**Who needs it**
- A state plant-protection service buys crop sprayers by tender and lends them to farm cooperatives.
- Its crews treat small, wet or steep plots that tractors cannot enter.

**Product**
- A folding six-rotor spraying drone, electrically driven. 300 a year.

**Performance**
- 20 L (20 kg) of liquid per flight.
- 25 kg ready to fly, with pack and empty tank.
- 0.2 h of hover per pack at full load.
- Peak thrust at least twice the full take-off weight, for gusts.
- Coarse fan spray: at least 3.5 L/min over a 4 m swath, from 2 m above the crop.
- A fine-droplet mode of at least 1 L/min for fungicides.

**Transport and handling**
- Folded, at most 1.4 m across and 0.9 m high, standing on its own feet in a van.
- One person makes it ready in 5 minutes, without tools.
- The service's own mechanics change blades, motors and nozzles with hand tools.

**Must fit**
- The service's flight packs: 14 cells, 51.8 V, 22 Ah, 184 x 238 x 94 mm, 6 kg, with a 250 A anti-spark plug.

**Environment and loads**
- 0 to 45 °C, dust, fertiliser and pesticide; hosed down daily. Electronics to IP65.
- Survives a 3 g landing with a full tank.

**Cost**
- Works cost of at most 6,000 euro, without packs and charger. The tender is scored mainly on price.

**Maker**
- A builder of light farm machinery. It has machining, sheet and tube work, welding and assembly, and regular suppliers for castings, forgings, extrusions, rubber, composites, printed parts, all common plastics processes, coatings and electronics.

**Design reasoning**

### What 20 litres asks of six rotors

I size for a heavier machine than the brief hopes for. My estimate by groups is 8.6 kg for frame and tank, 6 for the pack, 4 x 1.58 + 2 x 1.83 for the folding arms and 6 x 0.68 for the rotors: 28.7 kg. With liquid that is 48.7 kg, or 478 N, so each rotor hovers at 80 N.

Hover time sets the propeller. Six 880 mm discs sweep 3.65 m², and 478 N through them needs 3.5 kW in theory. At about 64% for propeller and drive together that is 5.4 kW, and the pack's 1,140 Wh last 0.21 h. Power goes with one over diameter: 762 mm propellers would take 6.2 kW and give 0.18 h, which fails. Larger ones would lengthen every arm and the folded machine.

Neighbouring rotors on a hexagon stand as far apart as they stand from the centre. At 970 mm the tips pass with 90 mm between them.

The motor drives the propeller directly. At 100 rpm per volt it gives 0.095 N m per amp, so 80 A gives 7.6 N m, about 3,900 rpm and 200 N. Hover takes 7.6 x 80/200 = 3.0 N m, against 4 N m rated. A reducer would add mass and a wearing part.

### Keeping the trim as the tank empties

Twenty kilograms leave during a flight. A tank set 150 mm off centre, with the pack opposite, would change the trim by 29 N m. The tank therefore hangs around the centre, between four splayed legs, and carries the pack on its deck. The pack comes out to the rear, between the legs. The pump sits behind the tank.

### Arms that fold down

Folding sideways is the obvious choice. With hinges 458 mm from the centre, however, neighbouring hinges are also 458 mm apart, and the folding part is 586 mm long: it runs into the next hinge. Moving the hinges out cures that, but thrust would still work on the pin's play.

So the arms fold down. The pivot lies 30 mm beneath the tube's axis, and thrust shuts the butt faces above it. At peak, 200 N x 512 mm over a lever of about 54 mm pulls 1.9 kN on the pivot. Its 6 mm shoulder screw, in double shear, sees 34 MPa.

The fold also sets the height. The pivot is 610 mm above the floor, so the hanging arm clears it by 24 mm.

A hook latch would be quicker, but leaves motor torque to the pin and the finger's 0.2 mm of side play. I use a fluted sleeve on an M48 x 2 thread, which bridges the butt and seats on a cone. Seven turns free it, and a sprung catch in one of twelve notches keeps it from turning back.

### Tubes, and the price of carbon

At the root clamp's outer face, peak thrust bends the arm with 200 N x 814 mm = 163 N m. A 40 x 1.2 mm tube has 1,378 mm³, so it sees 118 MPa and its tip rises about 18 mm. A 30 mm tube of the same wall would give about 45 mm, which disturbs the control.

Carbon tube would save about 0.8 kg over six arms. The cost aim decides against it: the arms are drawn aluminium, 7075 inboard and 6061 with a 1 mm wall outboard. This widens the miss on mass, which stays open until the service answers.

In the hub, two slit collars 52 mm apart hold each tube. About the outer collar's middle, 200 N x 818 mm / 52 mm puts 3.1 kN on the inner one, and two 2 mm plates set 50 mm apart take it up.

### Blades that survive damp heat

Folding blades turn on 10 mm steel bushes held at both ends. Laminated carbon blades lose on price. With 1,800 of each hand a year, moulds for glass-filled nylon pay.

Moist nylon is softer, so the blade is about 6 mm thick at its thickest outside the root. A 123 g blade pulls about 3.8 kN at 3,900 rpm. I estimate 65 MPa at the eye, two thirds of what the moist material bears, and flutter only above 4,000 rpm. Heat and fatigue lower what it bears, so both margins need a long spin test with moist blades at 45 °C. As a thrown blade can kill, the speed controllers are set to hold the rotors to 3,500 rpm, or 161 N. The bush bends to about 180 MPa.

### Two kinds of droplet

Two fan tips hang under every rotor, so the downwash carries the spray. Twelve tips pass about 4 L/min at 2.3 bar, from a bought 5 L/min diaphragm pump. Plain tips of this size, 110-01, would spray fine at this pressure, so these are air-induction tips. The bars swivel on friction washers and give way when knocked.

Each side arm also carries a spinning-disc atomiser, with a cock to choose between disc and tips. That gear would strike the legs when the arm folds, so it hangs on a yoke that swings through 75 degrees.

On the four end arms the line strainer has a shut-off cock. Without it, their eight tips would add about 2.7 L/min of fan spray to the discs' fine droplets.

### Landing on thin tube

At 3 g each leg carries 48.7 x 9.81 x 3/4 = 358 N. If this lands on a skid's end, 220 mm from the leg, it makes 79 N m. If one skid takes the whole landing on its two ends, it is 158 N m. A 20 x 1 mm tube has 270 mm³: it would see about 580 MPa and stay bent. With a 1.5 mm wall it has 375 mm³ and sees 420 MPa. 6061 would yield, so the skids are 7075. So are the legs, for the peak stress at their cross holes. Foam sleeves soften the contact.

### Shapes that suit 300 a year

- **Tank:** rotomoulded HDPE, since a blow mould would not pay. Inserts sit in blind pockets, so no fixing pierces the wall. Shrinkage moves them, so the battery tray has 6.8 x 4.8 mm slots that point to the middle of its pattern.
- **Plates:** laser-cut aluminium.
- **Canopy:** vacuum-formed ASA, with draft on its skirt.
- **Hinge fork and pod clamp:** sawn from their own extrusions, which saves most of the milling.
- **The legs' tees and tank brackets, spray bars and fairings:** moulded glass-filled nylon.
- **Posts, shafts and bushes:** turned.

### Wires inside, liquid outside

Power and signal leads run inside each arm and through a 16 mm bore in the hinge. Three loose coils beyond it give the slack for folding. Hoses are clipped beneath the arms, so no liquid enters the hub. Foam seals, a gland and a membrane close the hub; the speed controllers are potted in the pods.

Hover draws about 105 A. All six rotors at 3,500 rpm would draw about 300 A, above the plug's 250 A continuous rating, so the flight controller limits lift to 1.6 g, about 220 A.

### Assembly and service

Side frames close on the finished tank, and the hub's bottom plate goes on top. Complete arms slide into their clamps before the top plate tightens them. Hatch, canopy and pack follow, and propellers come last. A motor comes off with four screws and three plugs, a blade with the holder's top plate.

### Check against the brief

- **20 L:** met; about 28 L to the brim, by estimate.
- **25 kg:** missed; about 28.7 kg by estimate. Even carbon tube leaves 27.9 kg; would the service accept 28.7?
- **0.2 h hover:** 0.21 h calculated to an empty pack, with almost no reserve; to be tested. The flight controller saves a fifth of the charge for landing: 0.8 x 0.21 = 0.17 h, missed. Would the service accept it?
- **Thrust:** missed in flight. At 3,500 rpm the rotors can give 966/478 = 2.0 times the weight at about 300 A, but the flight controller holds their sum at 1.6 times to spare the pack's plug. It must allow the full 2.0 times in gusts once pack and plug are tested. That is only 10 N above twice the weight, so thrust and weight must both be measured. In air at 45 °C, about a tenth thinner, it falls to about 1.8 times: the propellers need more pitch, or the machine less weight.
- **Fan spray:** flow met, about 4 L/min; the air-induction tips' droplets at 2.3 bar and the 4 m swath are to be tested.
- **Fine droplets:** 2 x 0.67 = 1.3 L/min, met for flow, with the four end arms' cocks shut by hand; the discs' droplet size is to be tested.
- **Folded size:** met, about 1.21 m across and 785 mm high, against 1.4 m and 0.9 m.
- **Five minutes, no tools:** no tools needed; the time is to be tested.
- **Hand-tool repairs:** met: hex keys free blades and motors, and a 17 mm spanner the nozzles.
- **Pack:** met: the tray's ears stand 190 mm apart for its 184 mm, and the plug is rated at 250 A. Its plug is the only isolator; the machine has no stop button. The pilot's transmitter therefore has a latching stop switch for all rotors, to be set before anyone reaches between them for the plug.
- **IP65, heat and chemicals:** to be tested.
- **3 g landing:** if all four corners share the load, the skids see 210 MPa. The legs see 358 N x 125 mm / 435 mm³ = 103 MPa at the tank bolts, and about three times that at the holes' edges. 7075 yields at about 500 MPa, so both hold. If one skid takes it all on its two ends, its tube sees 420 MPa, not counting its cross holes. That skid's two legs then carry 2 x 358 = 716 N each, and their holes' edges see about 620 MPa. Neither is shown to hold: both must be worked out with the tank's support, and the walls thickened if they yield. Tubes, mouldings and the full tank's inserts also need a drop test. The sharp inside corners of skid tee and spray bar are where I would look first.
- **Cost:** not costed. Aluminium tube and moulded blades serve it.

The model that follows still misses thrust, weight and hover time, and its cost and tests are open; all of these hold up its release.

design.py (build123d, millimetres) builds the pieces and their assembly, and ends with product, the parts list, where each made piece names the folder of its shop programs. Its other words: bodies: what moves as one, the first standing still; joins: how the copies of a body hold; joints: a tree, each at 0 in the pose drawn; stops: copies that meet at the end of a range; springs: their two ends; cables: drawn only; order: each copy with the way it comes from, and how far; show: about six seconds of the product at work; carries: the load of its use; yearly: how many are made in a year; spec: the ratings, loads, sizes and flows of such a product; drives: what moves each axis; tools: tool points with their payload; balances: it walks, flies, swims or balances. Part 1 of 4:

FILE: design.py
"""Six-rotor folding crop sprayer, 20 L. The nose points to +y; the arms are numbered from +x, anticlockwise."""

import math
from functools import cache

from build123d import *


# ---- Layout
ARMS = 6
ARM_Z = 640  # arm axes over the floor
REACH = 970  # centre to rotor axis
PROP_R = 440
PROP_ANGLES = (89, 165, 25, 103, 76, 37)
SIDE_ARMS, END_ARMS, REAR_ARMS = (0, 3), (1, 2, 4, 5), (4, 5)
CW_ARMS, CCW_ARMS = (0, 2, 4), (1, 3, 5)
CLEAR = {3: 3.4, 4: 4.5, 6: 6.6}  # clearance holes
CLINCH_HOLE, CLINCH_SHANK = 4.2, 0.9  # self-clinching nut M3
PLATE_GROMMET, LEAD_GROMMET, PHASE_GROMMET = (6, 3, 2, 9, 1.5), (8, 5, 1, 12, 1.8), (8, 5, 1.5, 12, 1.8)  # hole, bore, panel, flange, its thickness
MAIN_LEAD_D, ARM_LEAD_D, PUMP_LEAD_D, THIN_LEAD_D = 8.5, 4.2, 4, 3  # 6 AWG, 12 AWG, and sheathed leads
SHOULDER_SCREWS = {6: (5, 0.8, 9.5, 3.86, 2.4, 10, 4.5, 3), 8: (6, 1, 11, 4.58, 2.6, 13, 5.5, 4)}  # ISO 7379: thread, pitch, its length, neck, its length, head, its height, key
FOAM_T, FOAM_GAP = 3, 2  # closed-cell seals, free and as squeezed

# ---- Hub; z from the arm axes
PLATE_T, PLATE_GAP, PLATE_R, LEDGE_R = 2, 50, 164, 173
FLOOR_Z, CEILING_Z = -PLATE_GAP / 2, PLATE_GAP / 2
BELLY_Z, ROOF_Z = FLOOR_Z - PLATE_T, CEILING_Z + PLATE_T
HATCH_T, HATCH_R, OPENING_R, HATCH_SCREW_R, EAR_ROOT = 1.5, 89, 76, 83, 139
HATCH_SLOT_Y, RECEIVER_X, REGULATOR_X = 50, -42, 42
CLAMP_STATIONS, CLAMP_W, CLAMP_T, CLAMP_SLIT, CLAMP_BOLT_Y = (100, 152), 62, 8, 1.5, 26
CLAMP_WEB, CLAMP_CORNER, CLAMP_SPAN = 2, 8.5, CLAMP_STATIONS[1] - CLAMP_STATIONS[0]
CANOPY_R, CANOPY_WALL, CANOPY_DRAFT, CANOPY_CORNER, CANOPY_LIFT = 171, 2, 3, 12, FOAM_GAP
SKIRT_H, CROWN_R, CROWN_H = 77, 90, 95  # heights from the canopy's rim
SPINE = ((-160, 50, 73, 46), (-135, 76, 94, 32), (-75, 92, 115, 11), (0, 97, 124, 0), (75, 92, 117, 10), (135, 76, 97, 34), (160, 50, 73, 50))  # y, half width, height, slope
SPINE_FOOT = 60
MOUTH_W, MOUTH_H, MOUTH_CORNER = 76, PLATE_GAP - 2 * FOAM_GAP, 5  # of each arm's fairing
NOTCH_W, NOTCH_H = MOUTH_W + 2 * FOAM_GAP, MOUTH_H + FOAM_GAP
GASKET_W, SEAL_L, ROOT_SEAL_R, BUNG_R, BUNG_D, BUNG_POWER_Z, BUNG_SIGNAL_Z = 5, 8, 164.5, 108, 39, 7, -3
NOSE_H, NOSE_SCREW_X, TAIL_H = 52, 25, 23
LUG_SIDES, LUG_SCREW_R, LUG_DEPTH, LUG_W, LUG_H = (-28, -30, 28, -28, 30, 28), 160, 15, 18, 12
LUG_FACE = CANOPY_R - CANOPY_WALL - LUG_SCREW_R
BOARD_R, BOARD_T, STANDOFF_H, STANDOFF_R, SOCKET_R, SIGNAL_R = 74, 2, 8, 72, 53, 65
STANDOFF_ANGLES = (30, 150, 210, 330)
SOCKET_PITCH, SOCKET_H, PLUG_H = 7.2, 12, 8  # AMASS XT60
MAIN_PAD, MAIN_HOLE, AUX_PAD, AUX_PITCH, HEADER_Y = (9, -64), 5.5, (9, 68), 4.8, 46
BOARD_Z = FLOOR_Z + STANDOFF_H + BOARD_T
PAD_T, CONTROLLER = 3, (46, 72, 17)
POWER_MODULE_AT, SENSOR_HOLES, BREATHER_AT, BREATHER_HOLE = (6, 128), ((-29, 126), (-19, 126)), (95, 55), 6
GLAND_AT, GLAND_D, GLAND_HOLE = (-6, -130), 32, 32.2  # M32 x 1.5
GLAND_MAINS, GLAND_WAYS = ((-5, -3), (5, -3)), ((PUMP_LEAD_D, (6, 5.5)), (THIN_LEAD_D, (0, 6.5)), (THIN_LEAD_D, (-6, 5.5)))  # a hole in its seal for each lead
RADAR_AT, UNIT_SCREW_PITCH = (-23, 148), 22
MANIFOLD_X, MANIFOLD_H, MANIFOLD_HOLES = 130, 26, ((-7.5, -11), (7.5, 11))
MAST_AT, MAST_D, MAST_WALL, MAST_L, BRACKET_T, FOOT_H, FOOT_FLOOR = (-193, 48), 10, 1, 140, 4, 30, 12

# ---- Arm; stations from the centre
TUBE_D, INNER_WALL, OUTER_WALL, GLUE = 40, 1.2, 1, 0.1
TUBE_SEAT_D, LEAD_IN = TUBE_D + 0.2, 0.5  # every bore for the drawn tube, which strays by 0.15
TUBE_START, FAIRING_START, FOLD_R, LEAD_R = 94, CLAMP_STATIONS[1] + CLAMP_T / 2, 458, 850
CLIP_STATIONS, CLIP_W, CLIP_Z = (360, 770), 6, -26
FAIRING = ((0, MOUTH_W, MOUTH_H, MOUTH_CORNER), (17, 75.6, 45.6, 5), (33, 61, 44.6, 14), (51, 48, 43.7, 20), (67, 43, 43, 21))  # length, width, height, corner
FAIRING_WALL, FAIRING_BORE = 1.6, ((0, 0), (TUBE_SEAT_D + 1.3, 0), (TUBE_SEAT_D, FAIRING[-1][0]), (0, FAIRING[-1][0]))
# Hinge; stations from the pivot, which lies in a lug beneath the tube
PIN_D, PIN_DROP, FOLD, BUTT = 6, 30, 90, 26
SOCKET_D, HEAD_D, SPIGOT_OD, HEAD_BORE, WIRE_BORE, WIRE_EASE = 44, 52, 49.5, 45, 16, 1
FORK_END, FORK_SEAT, FORK_BOLTS, HEAD_FROM, HEAD_TO = -84, -34, (-72, -44), -15, 13
FORK_RINGS, RING_W, RING_FLOOR_D = (-65, -58, -51, -37, -30), 3, 43.2
CHEEKS_W, CHEEKS_DROP, CHEEK_CORNER = 30, 38, 6
TONGUE_END, TONGUE_SEAT, TONGUE_BOLT = 85, 31, 75
FINGER_W, FINGER_TOP, EYE_R, SIDE_PLAY = 14, 10, 7, 0.1
SLOT_FLOOR, STOP_LAND = 7.5, (3, 12)  # folded, the finger's heel lies on the slot's floor, between these distances from the pin
THREAD_D, THREAD_PITCH, RELIEF_FROM, THREAD_FROM, THREAD_TO, RELIEF_D = 48, 2, 41.5, 45.5, 65, 45.2
CONE_TO = 16.5  # from the head down to the spigot: 20 degrees a side, too steep to wedge fast
SLEEVE_D, SLEEVE_FROM, SLEEVE_TO, NUT_FROM, NUT_TO, SLEEVE_TRAVEL = 56, 13.5, 69.5, 46, 57.5, 14
FLANGE_D, FLANGE_BORE, FLANGE_FROM = 60, 57, 55
COAT_ROOM = 0.15  # play of the sleeve's bore and thread as cut: they run hard-anodised on fork and tongue
FLUTES, FLUTE_D, FLUTE_R, FLUTE_TO, CASTLE_W, CASTLE_DEPTH = 12, 12, 33, 53, 5, 4
# The catch on top of the fork; heights from the arm's axis
CATCH_FLOOR, CATCH_H, CATCH_AT, CATCH_T, CATCH_SLOT, CATCH_LIFT, CATCH_EARS, CATCH_EAR_R, CATCH_EAR_ROOT = 26.3, 32.5, 3, 4, 4.4, 14, 12, 4, 3.2
CATCH_PIN, CATCH_FIT, CATCH_TOP, CATCH_GRIP = 3, 2.98, 44, 22
CATCH_RAMP, RAMP_FROM = 1.8, 11  # lead-ins under the nose's end and along one flank
COIL_AT, COIL_WIRE, COIL_D, COIL_TURNS, COIL_FREE, COIL_SEAT_D, COIL_FOOT = -9, 0.4, 3.6, 7, 9.5, 4, 24.8  # it presses with 2 N, and 5 N when the catch is lifted

# ---- Pod; from where the rotor axis meets the arm axis
POD_FROM, POD_TO, TUBE_END, RING_D = -36, 52, 46, 46
DRAWN_BORE, LENS_SEAT_X, DOWEL_X, DOWEL_D, DOWEL_L = 38.4, 47.8, 26, 4, 6
DOWEL_HOLE, DOWEL_SLIP = DOWEL_D - 0.02, DOWEL_D + 0.1  # tight in the clamp, free in the tube
SADDLE_W, SADDLE_FROM, SADDLE_TO = 63, 20, 23
KEEL_W, KEEL_Z, SLIT = 18, -41, 3
JAW_TRAVEL, LENS_SEAT_D = SLIT / 2, TUBE_SEAT_D + GLUE  # room for the clamp to close on its tube
PINCH_X, PINCH_Z, WINDOW_X, WINDOW_W, WINDOW_H = (-23, 3, 30), -30, (-13, 36), 6, 24
KEEL_Y, KEEL_TAP, POST_PITCH, HANGER_X, STRAINER_X = 5, 8, 30, -32, -56
# A side arm's bar and atomiser hang on a yoke, which folds them up along the arm so that they pass the legs
SIDE_POST_X, YOKE_X, YOKE_Z, YOKE_FOLD, YOKE_EYE_R, YOKE_TOP, YOKE_UNDER, YOKE_TO = 30, -49, -35, 75, 10, -48.5, -54, 50
YOKE_PIN_L, YOKE_SEAT_Y, YOKE_CORNER, YOKE_FOOT_TO, YOKE_FOOT_T, YOKE_ROOF = 12, 1, 3, -10, 4, -22.5
# Friction pivots of yokes and bars: a shoulder screw, a washer, and two disc springs in series that press with 1 kN
FRICTION_D, FRICTION_WASHER, FRICTION_SPRING, FRICTION_FREE = 8, (8.4, 16, 1.6), (8.2, 16, 0.9, 1), 1.25  # bore, diameter, thickness, fitted height
FRICTION_STACK = FRICTION_WASHER[2] + 2 * FRICTION_SPRING[3]
WIRE_X, WIRE_HOLE, WIRE_BUSH = 8, 19, (18, 15, 8)  # the bush: hole, bore, length
COVER_T, BOX_FROM, BOX_W, BOX_TOP, BOX_WALL, BOX_ROOF, HOOD_TO, HOOD_TOP = 1.5, -86, 64, 44, 1.5, 2.5, -57, 54
BOX_Z = SADDLE_TO + COVER_T
COVER_SCREWS = ((-80, -26), (-80, 26))
MOTOR_BOLT_R, MOTOR_BOLT_ANGLES = 31, (60, 120, 240, 300)
PHASE_R, PHASE_ANGLES, PILOT_D, PILOT_H = 28, (30, 150, 330), 32, 1.2
ESC_Z, BULLET_D, BULLET_Z, BULLET_L, BULLET_SLEEVE = 35, 4, 46.5, 9, 12
# Motor: 9616 outrunner, 36 teeth and 42 magnets
MOTOR_D, RING_BORE, RING_FROM, RING_TO, BELL_TOP, BELL_ROOF = 104, 101.2, 53, 75, 84, 81
STATOR_D, STATOR_BORE, CORE_FROM, CORE_TO, TEETH, MAGNETS, AIR_GAP, END_TURN = 96, 72, 54, 70, 36, 42, 0.4, 3.5
CARRIER_D, CARRIER_FLANGE, COOLING_R, COOLING_D, INLET_TOP, WEB_TOP = 80, 48, 25.5, 16, 51, 55
VENTS, VENT_D, VENT_R, VENT_FROM, BELL_HUB_D, BELL_HUB_Z, BELL_POCKET_D = 18, 14, 53.8, 76, 40, 76, 97
SHAFT_D, BEARING_D, BEARING_W, LOWER_BEARING_Z = 12, 28, 8, 47  # bearing 6001-2RS C3
JOURNAL_D, COLLAR_D, COLLAR_H, STUB_D, STUB_TOP = SHAFT_D + 0.01, 16, 2, 10, 107  # the journal is m5
# Propeller
HOLDER_T, HOLDER_W, HOLDER_NOSE, HOLDER_BOLT_R, PIVOT_R, WASHER_T, ROOT_D, ROOT_T, HOLDER_PLATE_T = 6, 32, 12, 15.5, 33, 1, 34, 14, 3
BUSH_D, BUSH_BORE, BUSH_HEAD_D, BUSH_SEAT_D, BUSH_HEAD_Z, SPIGOT_HOLE, BUSH_THREAD = STUB_D, 7, 13, 13.5, 2, 8, 12
SPRING_D, SPRING_BORE, SPRING_T, SPRING_FREE, SPRING_H = 20, 10.2, 0.5, 1.15, 0.7  # two disc springs in series press each blade's washers with 250 N
WASHER_D, WASHER_BORE = 28, 10.5
BOSS_L, BOSS_H, BOSS_BORE, BOSS_FLOOR = 2 * PIVOT_R - ROOT_D - 1, 2 * SPRING_H + ROOT_T + 2 * WASHER_T, 18, 8
BLADE_Z = BELL_TOP + HOLDER_T + 2 * SPRING_H + WASHER_T + ROOT_T / 2
BLADE_SWING, GATE_X = 100, 0.5 - ROOT_D / 2  # a flat behind the eye, where its gate is cut off
CORE_W, CORE_R, CORE_SKIN, CORE_POCKET_L, CORE_POCKETS = 2.8, 10.6, 3.2, 4.5, range(112, 260, 34)
CORE_SLOTS = ((3.8, 5.8, 46), (CORE_R, 0, 38))  # y, from, to
# radius, leading edge, trailing edge, thickness, edge land, pitch angle, camber, nose fullness
BLADE = ((33, 16.5, -16.5, 12.4, 7, 0, 0, 0), (45, 15.5, -15.5, 11.2, 4.8, 0, 0, 0), (58, 15, -16, 8.6, 2.8, 3, 0, 0.1), (82, 18, -26, 6.6, 1.4, 15, 1, 0.4),
         (115, 25, -45, 6.2, 0.9, 20, 2.5, 0.5), (155, 27, -50, 5.9, 0.9, 16, 3, 0.5), (220, 25, -44, 5.3, 0.9, 12, 2.8, 0.5),
         (300, 20, -35, 4.2, 0.9, 9, 2.2, 0.5), (370, 15, -27, 3, 0.9, 7.5, 1.6, 0.5), (420, 10, -21, 2.2, 0.9, 6.5, 1.1, 0.5), (PROP_R, 3, -18, 1.7, 0.9, 6, 0.7, 0.5))
LAMP_BOARD_D, LAMP_BOARD_T, LAMP_SEAT = 36.6, 1.6, -1
# Spray bar
POST_D, POST_L, SIDE_POST_L, POST_FLANGE_D, POST_FLANGE_T = 22, 107, 180, 40, 4
BAR_ANGLES = (-17, 25, -13, 12, -5, 3)
BAR_SWIVEL, BAR_PIN_L, PEG_D, PEG_H, PEG_R = 30, 10, 5.5, 2.5, 7  # two pegs in a slot of the post end the swivel
NOZZLE_Y, KNUCKLE_Y, BAR_H, BAR_DROP, BAR_WALL, BAR_FLAT, BAR_FLOOR, BAR_CUP, TIE_HOLE = 178, 110, 16, 21, 2.5, 16, 3.5, 28.6, 7
STEM_D, STEM_PITCH, STEM_H, STEM_NUT_H = 12, 1.5, 26, 6
TEE_X, TEE_Z, TEE_BAND, TEE_SEAT_D = -20, 6, 8, 27.5
ATOMISER_X, ATOMISER_Z, ATOMISER_LEAN, DISC_Z = -18, -112, 5, -210
DISC_FEED_D, DISC_FEED_Z, DISC_FEED_R = 3, -172, 14  # the liquid's way past the atomiser's shaft, down onto its disc

# ---- Landing gear; stations up the leg from the skid's axis
SKID_X, SKID_L, SKID_D, SKID_WALL, FOAM_D, FOAM_WALL, FOAM_L = 345, 620, 20, 1.5, 38, 9.3, 185
LEG_Y, LEG_D, LEG_LEAN, GEAR_WALL, TEE_WALL = 90, 25, 20, 1, 3
SKID_Z = FOAM_D / 2
SIN, COS = math.sin(math.radians(LEG_LEAN)), math.cos(math.radians(LEG_LEAN))
LEG_TOP = (ARM_Z + BELLY_Z - SKID_Z) / COS
LEG_TOP_X = SKID_X - LEG_TOP * SIN
LEG_FROM, LEG_L, LEG_BOLT_IN, TEE_L = 13, 600, 20, 48
SOCKET_SCREWS = ((-14, 0), (0, -15), (0, 15))
BRACE_S, BRACKET_S, BRACE_SEAT, BRACE_BOLT, BRACKET_IN, BRACKET_OUT = 110, 365, 23, 35, 42, 17
BRACE_L = 2 * (SKID_X - BRACE_S * SIN - BRACE_SEAT)
INWARD = Vector(-COS, 0, SIN)  # level, towards the tank, as a leg sees it

# ---- Tank; z from its bottom
TANK_Z, TANK_WALL, TANK_EDGE, TANK_ROOT, NECK_EDGE = 185, 2.5, 12, 4, 5
DECK_Z, BACK_Y, WAIST_Z, BROW_Z, BILGE_X = 220, -190, 136, 172, 156
BOW_X, BOW_Y, BOW_SWEEP, FOREDECK_Y, STERN_CORNER = 35, 231, 38, 145, (28, 40)  # the broad front sweeps back from the filler; inside the edge radius
CHIN_Y, CHIN_SLOPE, CHIN_EDGE, CHIN_X, CHIN_STATIONS = 132, 40, 8, 39, (36, 68)  # the slant under the filler, and its four spare inserts
STEP, STEP_EDGE = ((104, -30), (148, 46), (230, 62), (230, -30)), 6  # the rebate along each lower corner: x, z
# Swellings on the body, by their corners inside the edge radius: x, y, z
SWELL_EDGE = 7
WING = ((165, 66, 92), (210, 52, 121), (210, 52, 137), (165, 66, 196))  # between the legs
WING_SCREW_Y, WING_SCREW_UP = 38, 26
SHOULDER_X, SHOULDER = (112, 147), ((-150, 205), (-22, 245), (10, 245), (78, 205))  # on each side of the pack: y, z
BACKREST = ((96, -180, 205), (96, -174, 205), (94, -180, 240), (94, -175, 240))  # the raised wall behind the pack
SHOULDER_FLUTES, SHOULDER_RUN, SHOULDER_R, SHOULDER_DEPTH = (116, 129, 142), (12, 44), 5, 2
FILLER_Y, FILLER_Z, FILLER_LEAN, FILLER_D, FILLER_H, FILLER_BORE = 195, 258, 15, 126, 24, 100
TURRET_Y, TURRET_D, TURRET_BLEND = 188, 142, 16  # the filler's foot, blended into the front
SUMP_Y, SUMP_D, SUMP_H, SUMP_BORE = 70, 45, 23, 22
NECK_PITCH, RIDGE_FROM, RIDGE_H, RIDGE_CREST, RIDGE_PLAY = 6, -19.5, 2.5, 1, 0.75  # the thread of both necks, with room for 1% in the moulding
GASKET_T, GASKET_SQUEEZE, GASKET_OUT = 2, 0.3, 1.2  # each ring is a little wider than its neck, and sticks in its cap
PORT_D, PORT_PITCH = 13.16, 1.337  # G1/4
INSERTS, INSERT_RELIEF = {4: (5, 8), 6: (7, 12)}, 1.5  # thread: pocket and length of the heat-set inserts, and the room beneath them
MOUNT_X = SKID_X - BRACKET_S * SIN - BRACKET_IN * COS
MOUNT_Z = SKID_Z + BRACKET_S * COS - BRACKET_IN * SIN - TANK_Z
TRAY_T, TRAY_W, TRAY_BACK, TRAY_FRONT, TRAY_STOP, TRAY_EAR, TRAY_BEND = 1.5, 190, -160, 72, 18, 24, 1.5
TRAY_SCREWS, CUSHION_T = [(x, y) for x in (-58, 58) for y in (-135, 10)], 5
TANK_SLOT_L, TANK_SLOT_W = 6.8, 4.8  # for M4 screws into the tank: they take up its shrinkage, and are as wide as ISO 273 coarse
BATTERY, STRAP_Y, STRAP_W, STRAP_T, SLING_Z, BUCKLE_X = (184, 238, 94), (46, -135), 25, 1.5, 303, 77
PACK_BACK, GAUGE, GAUGE_Z, PLUG_AT = TRAY_FRONT - BATTERY[1], (66, 2, 20), 38, (76, -19)
PUMP_PLATE_T, PUMP_PLATE_Z, PUMP_PLATE_X, PUMP_EAR_X, PUMP_EAR_Z, PUMP_OFFSET, PORT_Z = 3, 32, 38, 33, (-26, -52), 29, -72
FEED_TEE_X = -8
SOUNDER_Y, SOUNDER_PITCH, SOUNDER_EAR_T, SOUNDER = -10, 66, 3, (52, 44, 16)  # the height radar, under the tank's keel

BASE = (Align.CENTER, Align.CENTER, Align.MIN)
CUT = Mode.SUBTRACT


def rod(d, start, end, mode=Mode.ADD):
    """A round boss or hole from start to end, in the part being built."""
    way = Vector(end) - Vector(start)
    with Locations(Plane(start, z_dir=way)):
        Cylinder(d / 2, way.length, align=BASE, mode=mode)


def pad(xs, ys, zs, corner=0, mode=Mode.ADD):
    """An upright pad or pocket between the given limits, in the part being built."""
    with BuildSketch(Plane((sum(xs) / 2, sum(ys) / 2, zs[0]))) as plan:
        if corner:
            RectangleRounded(xs[1] - xs[0], ys[1] - ys[0], corner)
        else:
            Rectangle(xs[1] - xs[0], ys[1] - ys[0])
    extrude(plan.sketch, zs[1] - zs[0], dir=(0, 0, 1), mode=mode)


def aim(point, way):
    return Location(Plane(point, z_dir=way))


def about(width, middle=0):
    return middle - width / 2, middle + width / 2


def polar(r, angle):
    return r * math.cos(math.radians(angle)), r * math.sin(math.radians(angle))


def outline(points, plane=Plane.XY, corner=0):
    with BuildSketch(plane) as shape:
        with BuildLine():
            Polyline(*points, close=True)
        make_face()
        if corner:
            fillet(shape.vertices(), corner)
    return shape.sketch


def contour(points, plane=Plane.XZ):
    """A closed outline from corners (u, v), or (u, v, radius) where an arc leads there; a positive radius bends to the left."""
    with BuildSketch(plane) as shape:
        with BuildLine():
            for start, end in zip(points, [*points[1:], points[0]]):
                RadiusArc(start[:2], end[:2], -end[2]) if end[2:] else Line(start[:2], end)
        make_face()
    return shape.sketch


def half_section(*steps):
    """The section of a round piece, from (diameter, z) corners."""
    return outline([(d / 2, z) for d, z in steps], Plane.XZ)


def twelve_sides(apothem, z=0, corner=CANOPY_CORNER):
    return outline([polar(apothem / math.cos(math.radians(15)), 15 + 30 * k) for k in range(12)], Plane.XY.offset(z), corner)


def six_sides(apothem, corner=10):
    return outline([polar(apothem / math.cos(math.radians(30)), 30 + 60 * k) for k in range(6)], corner=corner)


def drill(d, spots, zs, mode=CUT):
    with Locations(*[(x, y, zs[0]) for x, y in spots]):
        Cylinder(d / 2, zs[1] - zs[0], align=BASE, mode=mode)


def turned_to(angle, x, y):
    return tuple(Vector(x, y).rotate(Axis.Z, angle))[:2]


def swung(pivot, angle, x, y):
    """The place that lies x, y from a pivot, turned about it."""
    return tuple(a + b for a, b in zip(pivot, turned_to(angle, x, y)))


CLAMP_BOLTS = [turned_to(60 * k, r, side * CLAMP_BOLT_Y) for k in range(ARMS) for r in CLAMP_STATIONS for side in (-1, 1)]
RETAINERS = [polar(CLAMP_STATIONS[0], 60 * k) for k in range(ARMS)]
HATCH_SCREWS = [polar(HATCH_SCREW_R, 60 * k) for k in range(ARMS)]
LUG_SCREWS = [turned_to(30 + 60 * k, LUG_SCREW_R, side) for k, side in enumerate(LUG_SIDES)]
STANDOFFS = [polar(STANDOFF_R, a) for a in STANDOFF_ANGLES]
CORNERS = [(1, -1), (1, 1), (-1, -1), (-1, 1)]  # right rear, right front, left rear, left front
LEG_SCREWS = [(sx * (LEG_TOP_X + x), sy * LEG_Y + y) for sx, sy in CORNERS for x, y in SOCKET_SCREWS]
MANIFOLD_SCREWS = [turned_to(60 * k, MANIFOLD_X + x, y) for k in SIDE_ARMS for x, y in MANIFOLD_HOLES]
UNIT_SCREWS = [(x, RADAR_AT[1]) for x in about(UNIT_SCREW_PITCH, RADAR_AT[0])]
MAST_BOLTS = [(-CLAMP_STATIONS[1], y) for y in about(2 * CLAMP_BOLT_Y)]
MOTOR_BOLTS = [polar(MOTOR_BOLT_R, a) for a in MOTOR_BOLT_ANGLES]
HOLDER_BOLTS = [polar(HOLDER_BOLT_R, 45 + 90 * k) for k in range(4)]
PIVOTS = [(PIVOT_R, 0), (-PIVOT_R, 0)]
POST_SCREWS = [(x, y) for x in about(POST_PITCH) for y in about(2 * KEEL_Y)]
HANGER_SCREWS = [(HANGER_X, y) for y in about(2 * KEEL_Y)]
KEEL_HOLES, BRACKET_SCREWS = POST_SCREWS + HANGER_SCREWS, POST_SCREWS[:2] + HANGER_SCREWS
YOKE_HOLES = [(SIDE_POST_X + x, y) for x, y in POST_SCREWS] + HANGER_SCREWS
PUMP_EARS = [(x, z) for x in about(2 * PUMP_EAR_X) for z in PUMP_EAR_Z]


# ---------------------------------------------------------------- Hub


def make_bottom_plate():
    with BuildPart() as plate:
        with BuildSketch() as plan:
            add(twelve_sides(LEDGE_R))
            with Locations(*[(sx * LEG_TOP_X, sy * LEG_Y) for sx, sy in CORNERS]):
                Circle(24)  # ears over the leg sockets
        extrude(amount=PLATE_T)
        through = (0, PLATE_T)
        drill(CLEAR[4], CLAMP_BOLTS + LEG_SCREWS, through)
        drill(CLEAR[3], LUG_SCREWS + STANDOFFS + UNIT_SCREWS, through)
        drill(CLINCH_HOLE, MANIFOLD_SCREWS, through)
        drill(GLAND_HOLE, [GLAND_AT], through)
        drill(PLATE_GROMMET[0], SENSOR_HOLES, through)
        drill(BREATHER_HOLE, [BREATHER_AT], through)
    return plate.part


def make_top_plate():
    """Cut back between the arms, so that a key reaches the legs' screws; the board lifts out through the opening"""
    ear = ((EAR_ROOT, -38), (PLATE_R, -34), (PLATE_R, 34), (EAR_ROOT, 38))
    with BuildPart() as plate:
        extrude(outline([turned_to(60 * k, x, y) for k in range(ARMS) for x, y in ear], corner=5), PLATE_T, dir=(0, 0, 1))
        extrude(six_sides(OPENING_R), PLATE_T, dir=(0, 0, 1), mode=CUT)
        through = (0, PLATE_T)
        drill(CLEAR[4], CLAMP_BOLTS, through)
        drill(CLEAR[3], RETAINERS, through)
        drill(CLINCH_HOLE, HATCH_SCREWS, through)
    return plate.part


def make_hatch_plate():
    with BuildPart() as plate:
        extrude(six_sides(HATCH_R), HATCH_T, dir=(0, 0, 1))
        drill(CLEAR[3], HATCH_SCREWS, (0, HATCH_T))
        for y in about(2 * HATCH_SLOT_Y):
            pad(about(100), about(16, y), (0, HATCH_T), 6, CUT)  # for the leads
    return plate.part


CLAMP_L, CLAMP_POCKET = CLAMP_SPAN + CLAMP_T, (CLAMP_W - 2 * CLAMP_WEB, CLAMP_SPAN - CLAMP_T)
CLAMP_HOLES = [(x, z) for x in about(2 * CLAMP_BOLT_Y) for z in about(CLAMP_SPAN)]


def make_root_clamp():
    """Two slit collars, joined by webs that pass the arm's moment into the plates: the tube lies along z, and +y is up"""
    with BuildPart() as clamp:
        Box(CLAMP_W, PLATE_GAP, CLAMP_L)
        with BuildSketch(Plane.XZ):
            RectangleRounded(*CLAMP_POCKET, CLAMP_CORNER)
        extrude(amount=PLATE_GAP, both=True, mode=CUT)
        Cylinder(TUBE_SEAT_D / 2, CLAMP_L, mode=CUT)
        with Locations((0, 0, CLAMP_L / 2 - LEAD_IN)):
            Cone(TUBE_SEAT_D / 2, TUBE_SEAT_D / 2 + LEAD_IN, LEAD_IN, align=BASE, mode=CUT)
        pad((0, CLAMP_W), about(CLAMP_SLIT), about(CLAMP_L), mode=CUT)
        for x, z in CLAMP_HOLES:
            rod(CLEAR[4], (x, -CLAMP_SLIT / 2, z), (x, CEILING_Z, z), CUT)
            rod(4, (x, 0, z), (x, FLOOR_Z, z), CUT)  # M4, for a screw from each plate
        rod(3, (0, 0, -CLAMP_SPAN / 2), (0, CEILING_Z, -CLAMP_SPAN / 2), CUT)  # M3 for the retaining screw
    return clamp.part


def spine_section(y, half, top, slope, wall):
    """A full arch; the wall is measured square to the skin, which also falls by slope along y."""
    full, points = 0.68, []
    for turn in (0, 4, 14, 32, 60, 90):
        rise = math.sin(math.radians(turn)) ** full
        points.append(Vector(half * math.cos(math.radians(turn)) ** full * (1 - 0.1 * rise), y, SPINE_FOOT + (top - SPINE_FOOT) * rise))
    points += [Vector(-p.X, y, p.Z) for p in points[-2::-1]]
    steps = list(range(len(points)))
    arch = Edge.make_spline(points, parameters=steps)
    inward = [Vector(-1, 0, 0), *[arch.tangent_at(p).cross(Vector(0, 1, 0)) for p in points[1:-1]], Vector(1, 0, 0)]
    points = [p + way * wall / math.cos(math.radians(slope)) for p, way in zip(points, inward)]
    return Face(Wire([Edge.make_spline(points, parameters=steps), Edge.make_line(points[-1], points[0])]))


def skirt_r(height):
    return CANOPY_R - height * math.tan(math.radians(CANOPY_DRAFT))


@cache
def canopy_body(wall=0, below=0):
    """The solid under the canopy's skin, or under a face that lies wall inside it."""
    shoulder = SKIRT_H - 0.8 * wall
    with BuildPart() as body:
        loft([twelve_sides(r - wall, z, CANOPY_CORNER - wall) for r, z in ((skirt_r(-below), -below), (skirt_r(shoulder), shoulder), (CROWN_R + 0.9 * wall, CROWN_H - wall))], ruled=True)
        fillet(body.edges().filter_by(lambda e: abs(e.bounding_box().min.Z - shoulder) < 0.01 and e.bounding_box().size.Z < 0.01), 6 - wall)
        loft([spine_section(*row, wall) for row in SPINE])
    return body.part


def skirt_plane(angle, height):
    """On the outside of the skirt's face that looks towards angle."""
    return Rot(0, 0, angle - 90) * Pos(0, skirt_r(height), height) * Rot(CANOPY_DRAFT - 90, 0, 0)


CANOPY_HOLES = [(CLEAR[3], skirt_plane(90, NOSE_H) * Pos(x, 0, 0)) for x in about(2 * NOSE_SCREW_X)] + [(6, skirt_plane(90, NOSE_H)), (6, skirt_plane(270, TAIL_H))]


def make_canopy():
    with BuildPart() as openings:
        with PolarLocations(CANOPY_R, ARMS):
            Box(30, NOTCH_W, 2 * NOTCH_H)
        for d, place in CANOPY_HOLES:
            with Locations(place):
                Cylinder(d / 2, 4 * CANOPY_WALL)
    with BuildPart() as canopy:
        add(canopy_body())
        add(canopy_body(CANOPY_WALL, 1), mode=CUT)
        add(openings.solids(), mode=CUT)
    return canopy.part


def make_canopy_lug():
    """Bonded inside the skirt, it holds the rim just off the plate"""
    with BuildPart() as lug:
        side = [(LUG_FACE - LUG_DEPTH, 0), *[(LUG_FACE - CANOPY_R + skirt_r(z - CANOPY_LIFT), z) for z in (0, LUG_H)], (LUG_FACE - LUG_DEPTH, LUG_H)]
        extrude(outline(side, Plane.XZ), LUG_W / 2, both=True)
        drill(3, [(0, 0)], (0, LUG_H))  # M3
    return lug.part


def make_rim_gasket():
    """Stuck on the bottom plate, under the canopy's rim and the fairings"""
    with BuildPart() as gasket:
        with BuildSketch():
            add(twelve_sides(LEDGE_R))
            add(twelve_sides(LEDGE_R - GASKET_W), mode=CUT)
            with Locations(*[Pos(x, y) * Rot(0, 0, 30 + 60 * k) for k, (x, y) in enumerate(LUG_SCREWS)]):
                Rectangle(2 * LUG_FACE + 0.4, LUG_W + 1, mode=CUT)
        extrude(amount=FOAM_T)
    return gasket.part


def make_distribution_board():
    with BuildPart() as board:
        extrude(six_sides(BOARD_R), BOARD_T, dir=(0, 0, 1))
        drill(3.2, STANDOFFS, (0, BOARD_T))
        drill(4.5, [turned_to(60 * k, SOCKET_R, y) for k in range(ARMS) for y in about(SOCKET_PITCH)], (0, BOARD_T))
        drill(MAIN_HOLE, [(x, MAIN_PAD[1]) for x in about(2 * MAIN_PAD[0])], (0, BOARD_T))
        drill(1.6, [(x, AUX_PAD[1]) for middle in about(2 * AUX_PAD[0]) for x in about(AUX_PITCH, middle)], (0, BOARD_T))
    return board.part


def make_controller_pad():
    with BuildPart() as cushion:
        pad(about(CONTROLLER[0] - 4), about(CONTROLLER[1] - 4), (0, PAD_T), 4)
    return cushion.part


def make_mast_bracket():
    with BuildPart() as bracket:
        x, y = MAST_BOLTS[1]
        corners = [(x + 8, -y - 8), (x + 8, y + 8), (MAST_AT[0] + 4, MAST_AT[1] + 12), (MAST_AT[0] - 13, MAST_AT[1] + 4), (x - 12, -y - 8)]
        extrude(outline(corners, corner=6), BRACKET_T, dir=(0, 0, 1))
        drill(CLEAR[4], [*MAST_BOLTS, MAST_AT], (0, BRACKET_T))
    return bracket.part


FOOT_D, FOOT_TIP, FOOT_BORE = 18, 14, MAST_D + GLUE


def make_mast_foot():
    with BuildPart() as foot:
        revolve(half_section((4, 0), (FOOT_D - 1, 0), (FOOT_D, 0.5), (FOOT_D, FOOT_FLOOR), (FOOT_TIP, FOOT_H), (FOOT_BORE + 1, FOOT_H), (FOOT_BORE, FOOT_H - 0.5),
                             (FOOT_BORE, FOOT_FLOOR), (4, FOOT_FLOOR)))  # M4 beneath
    return foot.part


def make_mast():
    with BuildPart() as mast:
        tube(MAST_D, MAST_WALL, 0, MAST_L)
    return mast.part


# ---------------------------------------------------------------- Arm: z runs outward, +x points down


def tube(d, wall, start, end):
    rod(d, (0, 0, start), (0, 0, end))
    rod(d - 2 * wall, (0, 0, start), (0, 0, end), CUT)


def cross_hole(z, d=CLEAR[4], way=(0, 1, 0)):
    rod(d, Vector(0, 0, z) - Vector(way) * 40, Vector(0, 0, z) + Vector(way) * 40, CUT)


def make_inner_tube():
    with BuildPart() as arm:
        tube(TUBE_D, INNER_WALL, TUBE_START, FOLD_R + FORK_SEAT)
        for z in FORK_BOLTS:
            cross_hole(FOLD_R + z)
        rod(CLEAR[3], (0, 0, CLAMP_STATIONS[0]), (-TUBE_D, 0, CLAMP_STATIONS[0]), CUT)  # for the retaining screw
    return arm.part


def make_outer_tube():
    with BuildPart() as arm:
        tube(TUBE_D, OUTER_WALL, FOLD_R + TONGUE_SEAT, REACH + TUBE_END)
        cross_hole(FOLD_R + TONGUE_BOLT)
        rod(LEAD_GROMMET[0], (0, 0, LEAD_R), (TUBE_D, 0, LEAD_R), CUT)
        rod(WIRE_HOLE, (0, 0, REACH + WIRE_X), (-TUBE_D, 0, REACH + WIRE_X), CUT)
        rod(DOWEL_SLIP, (0, 0, REACH + DOWEL_X), (-TUBE_D, 0, REACH + DOWEL_X), CUT)  # its dowel sets the pod level
    return arm.part


@cache
def fairing_body(wall=0):
    sections = []
    for z, width, height, corner in FAIRING:
        with BuildSketch(Plane.XY.offset(z)) as section:
            RectangleRounded(height - 2 * wall, width - 2 * wall, corner - wall)
        sections.append(section.sketch)
    with BuildPart() as body:
        loft(sections[:2])
        loft(sections[1:])
    return body.part


def make_root_fairing():
    with BuildPart() as fairing:
        add(fairing_body())
        add(fairing_body(FAIRING_WALL), mode=CUT)
        revolve(half_section(*FAIRING_BORE), mode=CUT)
    return fairing.part


def make_root_seal():
    """Stuck round the fairing's mouth, it closes the canopy's notch; its feet stand in the rim gasket."""
    with BuildPart() as seal:
        with BuildSketch():
            with Locations((-FOAM_T / 2, 0)):
                Rectangle(MOUTH_H + FOAM_T, MOUTH_W + 2 * FOAM_T)
            RectangleRounded(MOUTH_H - 0.4, MOUTH_W - 0.4, MOUTH_CORNER, mode=CUT)
            with Locations((MOUTH_H / 2, 0)):
                Rectangle(MOUTH_CORNER, MOUTH_W - MOUTH_CORNER, mode=CUT)
        extrude(amount=SEAL_L)
    return seal.part


BUNG_HOLES = [(ARM_LEAD_D, (-BUNG_POWER_Z, y)) for y in about(SOCKET_PITCH)] + [(THIN_LEAD_D, (-BUNG_SIGNAL_Z, 0))]


def make_tube_bung():
    """It closes the inner tube round the arm's leads"""
    with BuildPart() as bung:
        Cylinder(BUNG_D / 2, SEAL_L, align=BASE)
        for d, spot in BUNG_HOLES:
            drill(d, [spot], (0, SEAL_L))
    return bung.part


SWEPT_D = 84  # clear of the lugs as they turn
FORK_SOCKET = ((SOCKET_D - 1, FORK_END), (SOCKET_D, FORK_END + 0.5), (SOCKET_D, HEAD_FROM - 3), (HEAD_D - 2, HEAD_FROM), (SWEPT_D, HEAD_FROM))
FORK_SPIGOT = ((SPIGOT_OD - 1, BUTT), (SPIGOT_OD, BUTT - 0.5), (SPIGOT_OD, CONE_TO), (HEAD_D, HEAD_TO), (SWEPT_D, HEAD_TO))
FORK_INSIDE = ((TUBE_SEAT_D + 2 * LEAD_IN, FORK_END), (TUBE_SEAT_D, FORK_END + LEAD_IN), (TUBE_SEAT_D, FORK_SEAT), (DRAWN_BORE, FORK_SEAT))
FORK_MOUTH = ((HEAD_BORE + 1, BUTT), (HEAD_BORE, BUTT - 0.5), (HEAD_BORE, HEAD_FROM + 2), (DRAWN_BORE, HEAD_FROM - 2))
TONGUE_OUTSIDE = ((SOCKET_D - 1, TONGUE_END), (SOCKET_D, TONGUE_END - 0.5), (SOCKET_D, THREAD_TO), (THREAD_D - 3, THREAD_TO), (THREAD_D, THREAD_TO - 1.5), (THREAD_D, RELIEF_FROM),
                  (SPIGOT_OD - 1, RELIEF_FROM), (SPIGOT_OD, RELIEF_FROM - 0.5), (SPIGOT_OD, STOP_LAND[1]), (SWEPT_D, STOP_LAND[1]))
TONGUE_INSIDE = ((TUBE_SEAT_D + 2 * LEAD_IN, TONGUE_END), (TUBE_SEAT_D, TONGUE_END - LEAD_IN), (TUBE_SEAT_D, TONGUE_SEAT), (WIRE_BORE + 2 * WIRE_EASE, TONGUE_SEAT), (WIRE_BORE, TONGUE_SEAT - 0.6 * WIRE_EASE))

# Seen from the side: x, z
PIN, CATCH = (PIN_DROP, 0), (-CATCH_H, CATCH_AT)
CHEEK = ((CHEEKS_DROP - CHEEK_CORNER, HEAD_FROM), (CHEEKS_DROP, HEAD_FROM + CHEEK_CORNER, CHEEK_CORNER), (CHEEKS_DROP, HEAD_TO - CHEEK_CORNER), (CHEEKS_DROP - CHEEK_CORNER, HEAD_TO, CHEEK_CORNER))
CATCH_EAR = ((-CATCH_FLOOR, HEAD_TO + 1), (-CATCH_FLOOR, CATCH_AT + CATCH_EAR_R + CATCH_EAR_ROOT), (-CATCH_FLOOR - CATCH_EAR_ROOT, CATCH_AT + CATCH_EAR_R, -CATCH_EAR_ROOT),
             (-CATCH_H, CATCH_AT + CATCH_EAR_R), (-CATCH_H - CATCH_EAR_R, CATCH_AT, CATCH_EAR_R), (-CATCH_H, CATCH_AT - CATCH_EAR_R, CATCH_EAR_R),
             (-CATCH_FLOOR - CATCH_EAR_ROOT, CATCH_AT - CATCH_EAR_R), (-CATCH_FLOOR, CATCH_AT - CATCH_EAR_R - CATCH_EAR_ROOT, -CATCH_EAR_ROOT), (-CATCH_FLOOR, HEAD_FROM - 1))
FINGER = ((FINGER_TOP, 8), swung(PIN, -40, 0, -EYE_R), (PIN_DROP, -EYE_R, EYE_R), (*swung(PIN, FOLD, 0, -EYE_R), EYE_R), *[swung(PIN, FOLD, down, -SLOT_FLOOR) for down in STOP_LAND])


def groove(floor, zs):
    """A ring groove down to diameter floor, in the part being built."""
    revolve(half_section(*[(floor, z) for z in zs], *[(2 * floor, z) for z in zs[::-1]]), mode=CUT)


def pin_hole(d, at):
    """Right through along y, at x and z."""
    rod(d, (at[0], -HEAD_D, at[1]), (at[0], HEAD_D, at[1]), CUT)


def fork_section():
    """As extruded: the head, with a rib beneath for the pivot's lugs and one on top for the catch."""
    with BuildSketch() as section:
        Circle(HEAD_D / 2)
        RectangleRounded(CHEEKS_DROP + 1, CHEEKS_W, 1, align=(Align.MIN, Align.CENTER))
        RectangleRounded(CATCH_H + CATCH_EAR_R + 1, CATCH_EARS, 0.5, align=(Align.MAX, Align.CENTER))
        Circle(DRAWN_BORE / 2, mode=CUT)
    return section.sketch


def make_hinge_fork():
    """Thrust closes the butt face and pulls on the pivot."""
    with BuildPart() as fork:
        revolve(half_section((0, FORK_END), *FORK_SOCKET, *FORK_SPIGOT[::-1], (0, BUTT)))
        extrude(fork_section(), -FORK_END, both=True, mode=Mode.INTERSECT)
        for bore in (FORK_INSIDE, FORK_MOUTH):
            revolve(half_section((0, bore[0][1]), *bore, (0, bore[-1][1])), mode=CUT)
        for z in FORK_RINGS:
            groove(RING_FLOOR_D, about(RING_W, z))
        for side, beyond in ((CHEEK, HEAD_D), (CATCH_EAR, -HEAD_D)):
            extrude(contour([*side, (beyond, side[-1][1]), (beyond, side[0][1])]), CHEEKS_W, both=True, mode=CUT)
        pad((0, HEAD_D), about(FINGER_W + 2 * SIDE_PLAY), (-SLOT_FLOOR, BUTT), mode=CUT)
        pad((-HEAD_D, -CATCH_FLOOR), about(CATCH_SLOT), (HEAD_FROM, HEAD_TO), mode=CUT)
        rod(COIL_SEAT_D, (-COIL_FOOT, 0, COIL_AT), (-CATCH_H, 0, COIL_AT), CUT)
        pin_hole(PIN_D, PIN)
        pin_hole(CATCH_FIT, CATCH)
        for z in FORK_BOLTS:
            cross_hole(z)
    return fork.part

def make_hinge_tongue():
    """Its finger reaches back under the wires, and down between the fork's lugs."""
    with BuildPart() as tongue:
        extrude(contour([*FINGER, (FINGER[-1][0], BUTT), (FINGER_TOP, BUTT)]), FINGER_W / 2, both=True)
        drill(HEAD_D, [(0, 0)], (BUTT, TONGUE_END), Mode.ADD)
        revolve(half_section(*TONGUE_OUTSIDE, (SWEPT_D, -BUTT), (WIRE_BORE + 2 * WIRE_EASE, -BUTT), (WIRE_BORE + 2 * WIRE_EASE, BUTT), (WIRE_BORE, BUTT + WIRE_EASE), *TONGUE_INSIDE[::-1]),
                mode=Mode.INTERSECT)  # M48 x 2
        groove(RELIEF_D, (RELIEF_FROM, THREAD_FROM))
        pin_hole(PIN_D + 0.03, PIN)
        cross_hole(TONGUE_BOLT)
    return tongue.part


CONE_SLOPE, SLEEVE_BORE = (HEAD_D - SPIGOT_OD) / (CONE_TO - HEAD_TO), SPIGOT_OD + COAT_ROOM
SLEEVE_OUTSIDE = ((SLEEVE_D - 0.6, SLEEVE_FROM), (SLEEVE_D, SLEEVE_FROM + 0.3), (SLEEVE_D, FLANGE_FROM - 1), (FLANGE_D, FLANGE_FROM + 1), (FLANGE_D, SLEEVE_TO - 0.5), (FLANGE_D - 1, SLEEVE_TO))
SLEEVE_INSIDE = ((SPIGOT_OD + CONE_SLOPE * (CONE_TO - SLEEVE_FROM), SLEEVE_FROM), (SLEEVE_BORE, CONE_TO - (SLEEVE_BORE - SPIGOT_OD) / CONE_SLOPE), (SLEEVE_BORE, NUT_FROM))
SLEEVE_RECESS = ((FLANGE_BORE, SLEEVE_TO), (FLANGE_BORE, NUT_TO))
FLUTE_SPOTS = [polar(FLUTE_R, 360 / FLUTES * k) for k in range(FLUTES)]


def make_lock_sleeve():
    """It screws inward on the tongue, across the butt, until its mouth seats on the fork's cone; there the catch drops into one of its notches."""
    with BuildPart() as sleeve:
        revolve(half_section(*SLEEVE_OUTSIDE, *SLEEVE_RECESS, (THREAD_D, NUT_TO), (THREAD_D, NUT_FROM), *SLEEVE_INSIDE[::-1]))  # M48 x 2
        drill(FLUTE_D, FLUTE_SPOTS, (SLEEVE_FROM, FLUTE_TO))
        with Locations((0, 0, SLEEVE_FROM)):
            with PolarLocations(HEAD_D / 2, FLUTES):
                Box(10, CASTLE_W, CASTLE_DEPTH, align=BASE, mode=CUT)
    return sleeve.part


CATCH_TAIL = COIL_AT - 3


def make_sleeve_catch():
    """A rocker: a thumb draws its cross grip back, which lifts its nose out of the sleeve until its heel meets the fork.
    Screwed home, the sleeve lifts it by its ramps and clicks past; the square flank keeps the sleeve from turning back."""
    nose, heel = SLEEVE_FROM + CASTLE_DEPTH - 0.5, swung(CATCH, -CATCH_LIFT, CATCH_H - CATCH_FLOOR, -6.5)
    side = [(-CATCH_FLOOR, nose - CATCH_RAMP), (-CATCH_FLOOR - CATCH_RAMP, nose), (-CATCH_FLOOR - 3.5, nose), (-CATCH_H - 4, CATCH_AT + 4.5), (-CATCH_TOP, CATCH_AT + 4.5),
            (-CATCH_TOP, CATCH_AT - 4.5), (-CATCH_H - 4.5, CATCH_AT - 4.5), (-CATCH_H - 3, CATCH_TAIL), (-CATCH_H, CATCH_TAIL), (-CATCH_H, COIL_AT + 3), heel,
            (-CATCH_FLOOR - 1, CATCH_AT), (-CATCH_FLOOR, CATCH_AT + 5)]
    flank = [(-CATCH_FLOOR, -CATCH_T / 2), (-CATCH_FLOOR, CATCH_RAMP - CATCH_T / 2), (-CATCH_FLOOR - CATCH_RAMP, -CATCH_T / 2)]
    with BuildPart() as catch:
        extrude(outline(side, Plane.XZ), CATCH_T / 2, dir=(0, -1, 0))
        draft(catch.faces().filter_by(Plane.XZ, reverse=True), Plane.XZ, 1)
        mirror(about=Plane.XZ)
        extrude(outline(flank, Plane.XY.offset(RAMP_FROM)), nose - RAMP_FROM, dir=(0, 0, 1), mode=CUT)
        with BuildSketch(Plane.XZ):
            with Locations((2.5 - CATCH_TOP, CATCH_AT)):
                SlotOverall(8, 4, rotation=90)
        extrude(amount=CATCH_GRIP / 2, both=True, taper=1.5)
        with Locations(aim((-CATCH_H - 0.5, 0, COIL_AT), (1, 0, 0))):
            Cone(1.3, 1, 2, align=BASE)  # the spring's peg
        pin_hole(CATCH_PIN + 0.2, CATCH)
    return catch.part


# ---------------------------------------------------------------- Pod: x runs outward


def pod_clamp_section():
    """As extruded, before it is bored and slit."""
    with BuildSketch(Plane.YZ) as section:
        Circle(RING_D / 2)
        with Locations((0, (SADDLE_FROM + SADDLE_TO) / 2)):
            Rectangle(SADDLE_W, SADDLE_TO - SADDLE_FROM)
        with Locations((0, KEEL_Z / 2)):
            RectangleRounded(KEEL_W, -KEEL_Z, 1)
        Circle(DRAWN_BORE / 2, mode=CUT)
        with Locations((0, (KEEL_Z - TUBE_D / 2) / 2)):
            Rectangle(SLIT, -KEEL_Z - TUBE_D / 2 - 6, mode=CUT)
    return section.sketch


def make_pod_clamp():
    with BuildPart() as clamp:
        extrude(pod_clamp_section().moved(Pos(POD_FROM, 0, 0)), POD_TO - POD_FROM, dir=(1, 0, 0))
        rod(TUBE_SEAT_D, (POD_FROM, 0, 0), (TUBE_END, 0, 0), CUT)  # the tube stops on the shoulder
        rod(LENS_SEAT_D, (LENS_SEAT_X, 0, 0), (POD_TO, 0, 0), CUT)
        with Locations(aim((POD_FROM, 0, 0), (1, 0, 0))):
            Cone(TUBE_SEAT_D / 2 + LEAD_IN, TUBE_SEAT_D / 2, LEAD_IN, align=BASE, mode=CUT)
        pad((POD_FROM, POD_TO), about(SLIT), (KEEL_Z, 0), mode=CUT)
        with BuildSketch(Plane.XZ):
            with Locations(*[(x, 0) for x in WINDOW_X]):
                SlotOverall(WINDOW_H, WINDOW_W, rotation=90)
        extrude(amount=RING_D, both=True, mode=CUT)
        for x in PINCH_X:
            rod(CLEAR[4], (x, -KEEL_W, PINCH_Z), (x, 0, PINCH_Z), CUT)
            rod(4, (x, 0, PINCH_Z), (x, KEEL_W, PINCH_Z), CUT)  # M4
        drill(3, KEEL_HOLES, (KEEL_Z, KEEL_Z + KEEL_TAP))  # M3
        drill(CLEAR[4], MOTOR_BOLTS, (SADDLE_FROM, SADDLE_TO))
        drill(WIRE_HOLE, [(WIRE_X, 0)], (0, SADDLE_TO))
        drill(DOWEL_HOLE, [(DOWEL_X, 0)], (0, SADDLE_TO))
    return clamp.part


def jaw_slots(spots):
    """For screws into the pod clamp's two jaws, which move towards the slit as it closes"""
    with BuildSketch() as slots:
        with Locations(*[(x, y - math.copysign(JAW_TRAVEL / 2, y)) for x, y in spots]):
            SlotCenterToCenter(JAW_TRAVEL, CLEAR[3], rotation=90)
    return slots.sketch


def make_pod_cover():
    with BuildPart() as cover:
        pad((BOX_FROM, POD_TO), about(BOX_W), (0, COVER_T), 4)
        drill(CLEAR[4], MOTOR_BOLTS, (0, COVER_T))
        drill(CLEAR[3], COVER_SCREWS, (0, COVER_T))
        drill(WIRE_BUSH[0], [(WIRE_X, 0)], (0, COVER_T))
    return cover.part


BOX_CEILING, SCREW_POST, COVER_TAP, PILOT_FLOOR = BOX_TOP - BOX_ROOF, 9, 7, BOX_TOP - PILOT_H - 0.2
PHASE_SEAT_D, PHASE_SEAT_Z = 13, BOX_TOP - PHASE_GROMMET[2]
HOOD_ROOM = ((BOX_FROM + 2, HOOD_TO - 2), about(42), (BOX_CEILING, HOOD_TOP - 2))
GROOVES_Y, GROOVE_W, GROOVE_Z = (-18, -6, 6, 18), 5, HOOD_TOP - 1
PHASE_HOLES = [polar(PHASE_R, a) for a in PHASE_ANGLES]


def make_pod_housing():
    """Open beneath; the speed controller is potted against its roof, with the capacitors under the hood."""
    with BuildPart() as housing:
        pad((BOX_FROM, POD_TO), about(BOX_W), (BOX_Z, BOX_TOP), 4)
        pad((BOX_FROM, HOOD_TO), about(BOX_W), (BOX_TOP, HOOD_TOP), 4)
        with BuildSketch(Plane.XY.offset(BOX_Z)) as room:
            with Locations(((BOX_FROM + POD_TO) / 2, 0)):
                Rectangle(POD_TO - BOX_FROM - 2 * BOX_WALL, BOX_W - 2 * BOX_WALL)
            with Locations(*MOTOR_BOLTS, *COVER_SCREWS):
                Rectangle(SCREW_POST, SCREW_POST, mode=CUT)
            fillet(room.vertices(), 3.4)
        extrude(amount=BOX_CEILING - BOX_Z, mode=CUT)
        pad(*HOOD_ROOM, 4.5, CUT)
        for y in GROOVES_Y:
            pad((BOX_FROM, HOOD_TO), about(GROOVE_W, y), (GROOVE_Z, HOOD_TOP), mode=CUT)  # cooling grooves
        drill(PILOT_D, [(0, 0)], (PILOT_FLOOR, BOX_TOP))
        drill(CLEAR[4], MOTOR_BOLTS, (BOX_Z, BOX_TOP))
        drill(PHASE_GROMMET[0], PHASE_HOLES, (BOX_CEILING, BOX_TOP))
        drill(PHASE_SEAT_D, PHASE_HOLES, (BOX_CEILING, PHASE_SEAT_Z))
        drill(3, COVER_SCREWS, (BOX_Z, BOX_Z + COVER_TAP))  # M3
    return housing.part


UPPER_BEARING_Z, SEAT_D = CORE_TO - BEARING_W, BEARING_D + 0.02  # H7: the lower ring is bonded and takes the thrust, the upper one floats on its wave washer
WAVE_WASHER_OD, WAVE_WASHER_ID, WAVE_WASHER_T, WAVE_WASHER_HIGH = 27.6, 23, 0.3, 1.4  # 3.4 high when free
PILOT_Z, LAND_D, LAND_FROM, LAND_TO = BOX_TOP - PILOT_H, 24, LOWER_BEARING_Z + BEARING_W, UPPER_BEARING_Z - WAVE_WASHER_HIGH
CARRIER_FOOT = ((PILOT_D - 0.7, PILOT_Z), (PILOT_D - 0.1, PILOT_Z + 0.3), (PILOT_D - 0.1, BOX_TOP), (CARRIER_D, BOX_TOP))
CARRIER_OUTSIDE = ((STATOR_BORE - 1, CORE_TO), (STATOR_BORE - 0.05, CORE_TO - 0.5), (STATOR_BORE - 0.05, CORE_FROM), (STATOR_BORE + 3, CORE_FROM), (STATOR_BORE + 3, CARRIER_FLANGE), (CARRIER_D, CARRIER_FLANGE))
UPPER_SEAT = ((BEARING_D + 1, CORE_TO), (SEAT_D, CORE_TO - 0.5), (SEAT_D, LAND_TO), (LAND_D, LAND_TO))
LOWER_SEAT = ((BEARING_D + 1, PILOT_Z), (SEAT_D, PILOT_Z + 0.5), (SEAT_D, LAND_FROM), (LAND_D, LAND_FROM))
CARRIER_POCKET, COOLING_ANGLES = (33, 68), range(30, 360, 60)
COOLING_HOLES = [polar(COOLING_R, a) for a in COOLING_ANGLES]


def make_stator_carrier():
    """Air enters, and wash water leaves, by the slots that run from the cooling holes to the foot's rim."""
    with BuildPart() as carrier:
        revolve(half_section(*CARRIER_FOOT, *CARRIER_OUTSIDE[::-1], *UPPER_SEAT, *LOWER_SEAT[::-1]))
        revolve(half_section((CARRIER_POCKET[0], WEB_TOP), (CARRIER_POCKET[1], WEB_TOP), (CARRIER_POCKET[1], CORE_TO), (CARRIER_POCKET[0], CORE_TO)), mode=CUT)
        drill(COOLING_D, COOLING_HOLES, (PILOT_Z, WEB_TOP))
        with Locations(*[Rot(0, 0, a) * Pos(COOLING_R, 0, BOX_TOP) for a in COOLING_ANGLES]):
            Box(CARRIER_D / 2, COOLING_D, INLET_TOP - BOX_TOP, align=(Align.MIN, Align.CENTER, Align.MIN), mode=CUT)
        drill(4, MOTOR_BOLTS, (BOX_TOP, WEB_TOP))  # M4
    return carrier.part


BELL_BORE, COLLAR_Z, BELL_SPIGOT_D = JOURNAL_D - 0.03, BELL_TOP - COLLAR_H, RING_BORE + 0.05  # the magnet ring is pressed on, with retaining compound
BELL_UNDERSIDE = ((COLLAR_D, CORE_TO), (COLLAR_D, CORE_TO + 0.5), (BELL_SPIGOT_D - 0.6, CORE_TO + 0.5), (BELL_SPIGOT_D, CORE_TO + 0.8), (BELL_SPIGOT_D, RING_TO), (MOTOR_D, RING_TO))
BELL_EDGE = ((MOTOR_D - 3, BELL_TOP), (MOTOR_D, BELL_TOP - 1.5))
COLLAR_SEAT = ((COLLAR_D + 0.5, BELL_TOP), (COLLAR_D + 0.5, COLLAR_Z), (SHAFT_D + 0.6, COLLAR_Z), (BELL_BORE, COLLAR_Z - 0.3))


def make_motor_bell():
    """The posts between its windows pump the cooling air; beneath them an unbroken spigot carries the magnet ring."""
    with BuildPart() as bell:
        revolve(half_section((BELL_BORE, CORE_TO), *BELL_UNDERSIDE, *BELL_EDGE[::-1], *COLLAR_SEAT))
        revolve(half_section((COLLAR_D, CORE_TO), (BELL_POCKET_D, CORE_TO), (BELL_POCKET_D, BELL_ROOF), (BELL_HUB_D, BELL_ROOF), (BELL_HUB_D, BELL_HUB_Z), (COLLAR_D, BELL_HUB_Z)), mode=CUT)
        drill(VENT_D, [polar(VENT_R, 360 / VENTS * k) for k in range(VENTS)], (VENT_FROM, BELL_ROOF))
        drill(4, HOLDER_BOLTS, (BELL_HUB_Z, BELL_TOP))  # M4
    return bell.part


CIRCLIP_GROOVE, CIRCLIP_SLOT, CIRCLIP_T, SHAFT_END = 11.5, 1.1, 1, 44  # DIN 471
GROOVE = (LOWER_BEARING_Z - CIRCLIP_T, LOWER_BEARING_Z - CIRCLIP_T + CIRCLIP_SLOT)
JOURNAL = ((SHAFT_D - 1, SHAFT_END), (JOURNAL_D, SHAFT_END + 0.5), (JOURNAL_D, COLLAR_Z), (COLLAR_D, COLLAR_Z))
STUB = ((STUB_D - 1, STUB_TOP), (STUB_D - 0.05, STUB_TOP - 0.5), (STUB_D - 0.05, BELL_TOP), (COLLAR_D, BELL_TOP))


def make_motor_shaft():
    with BuildPart() as shaft:
        revolve(half_section((0, SHAFT_END), *JOURNAL, *STUB[::-1], (0, STUB_TOP)))
        groove(CIRCLIP_GROOVE, GROOVE)
    return shaft.part
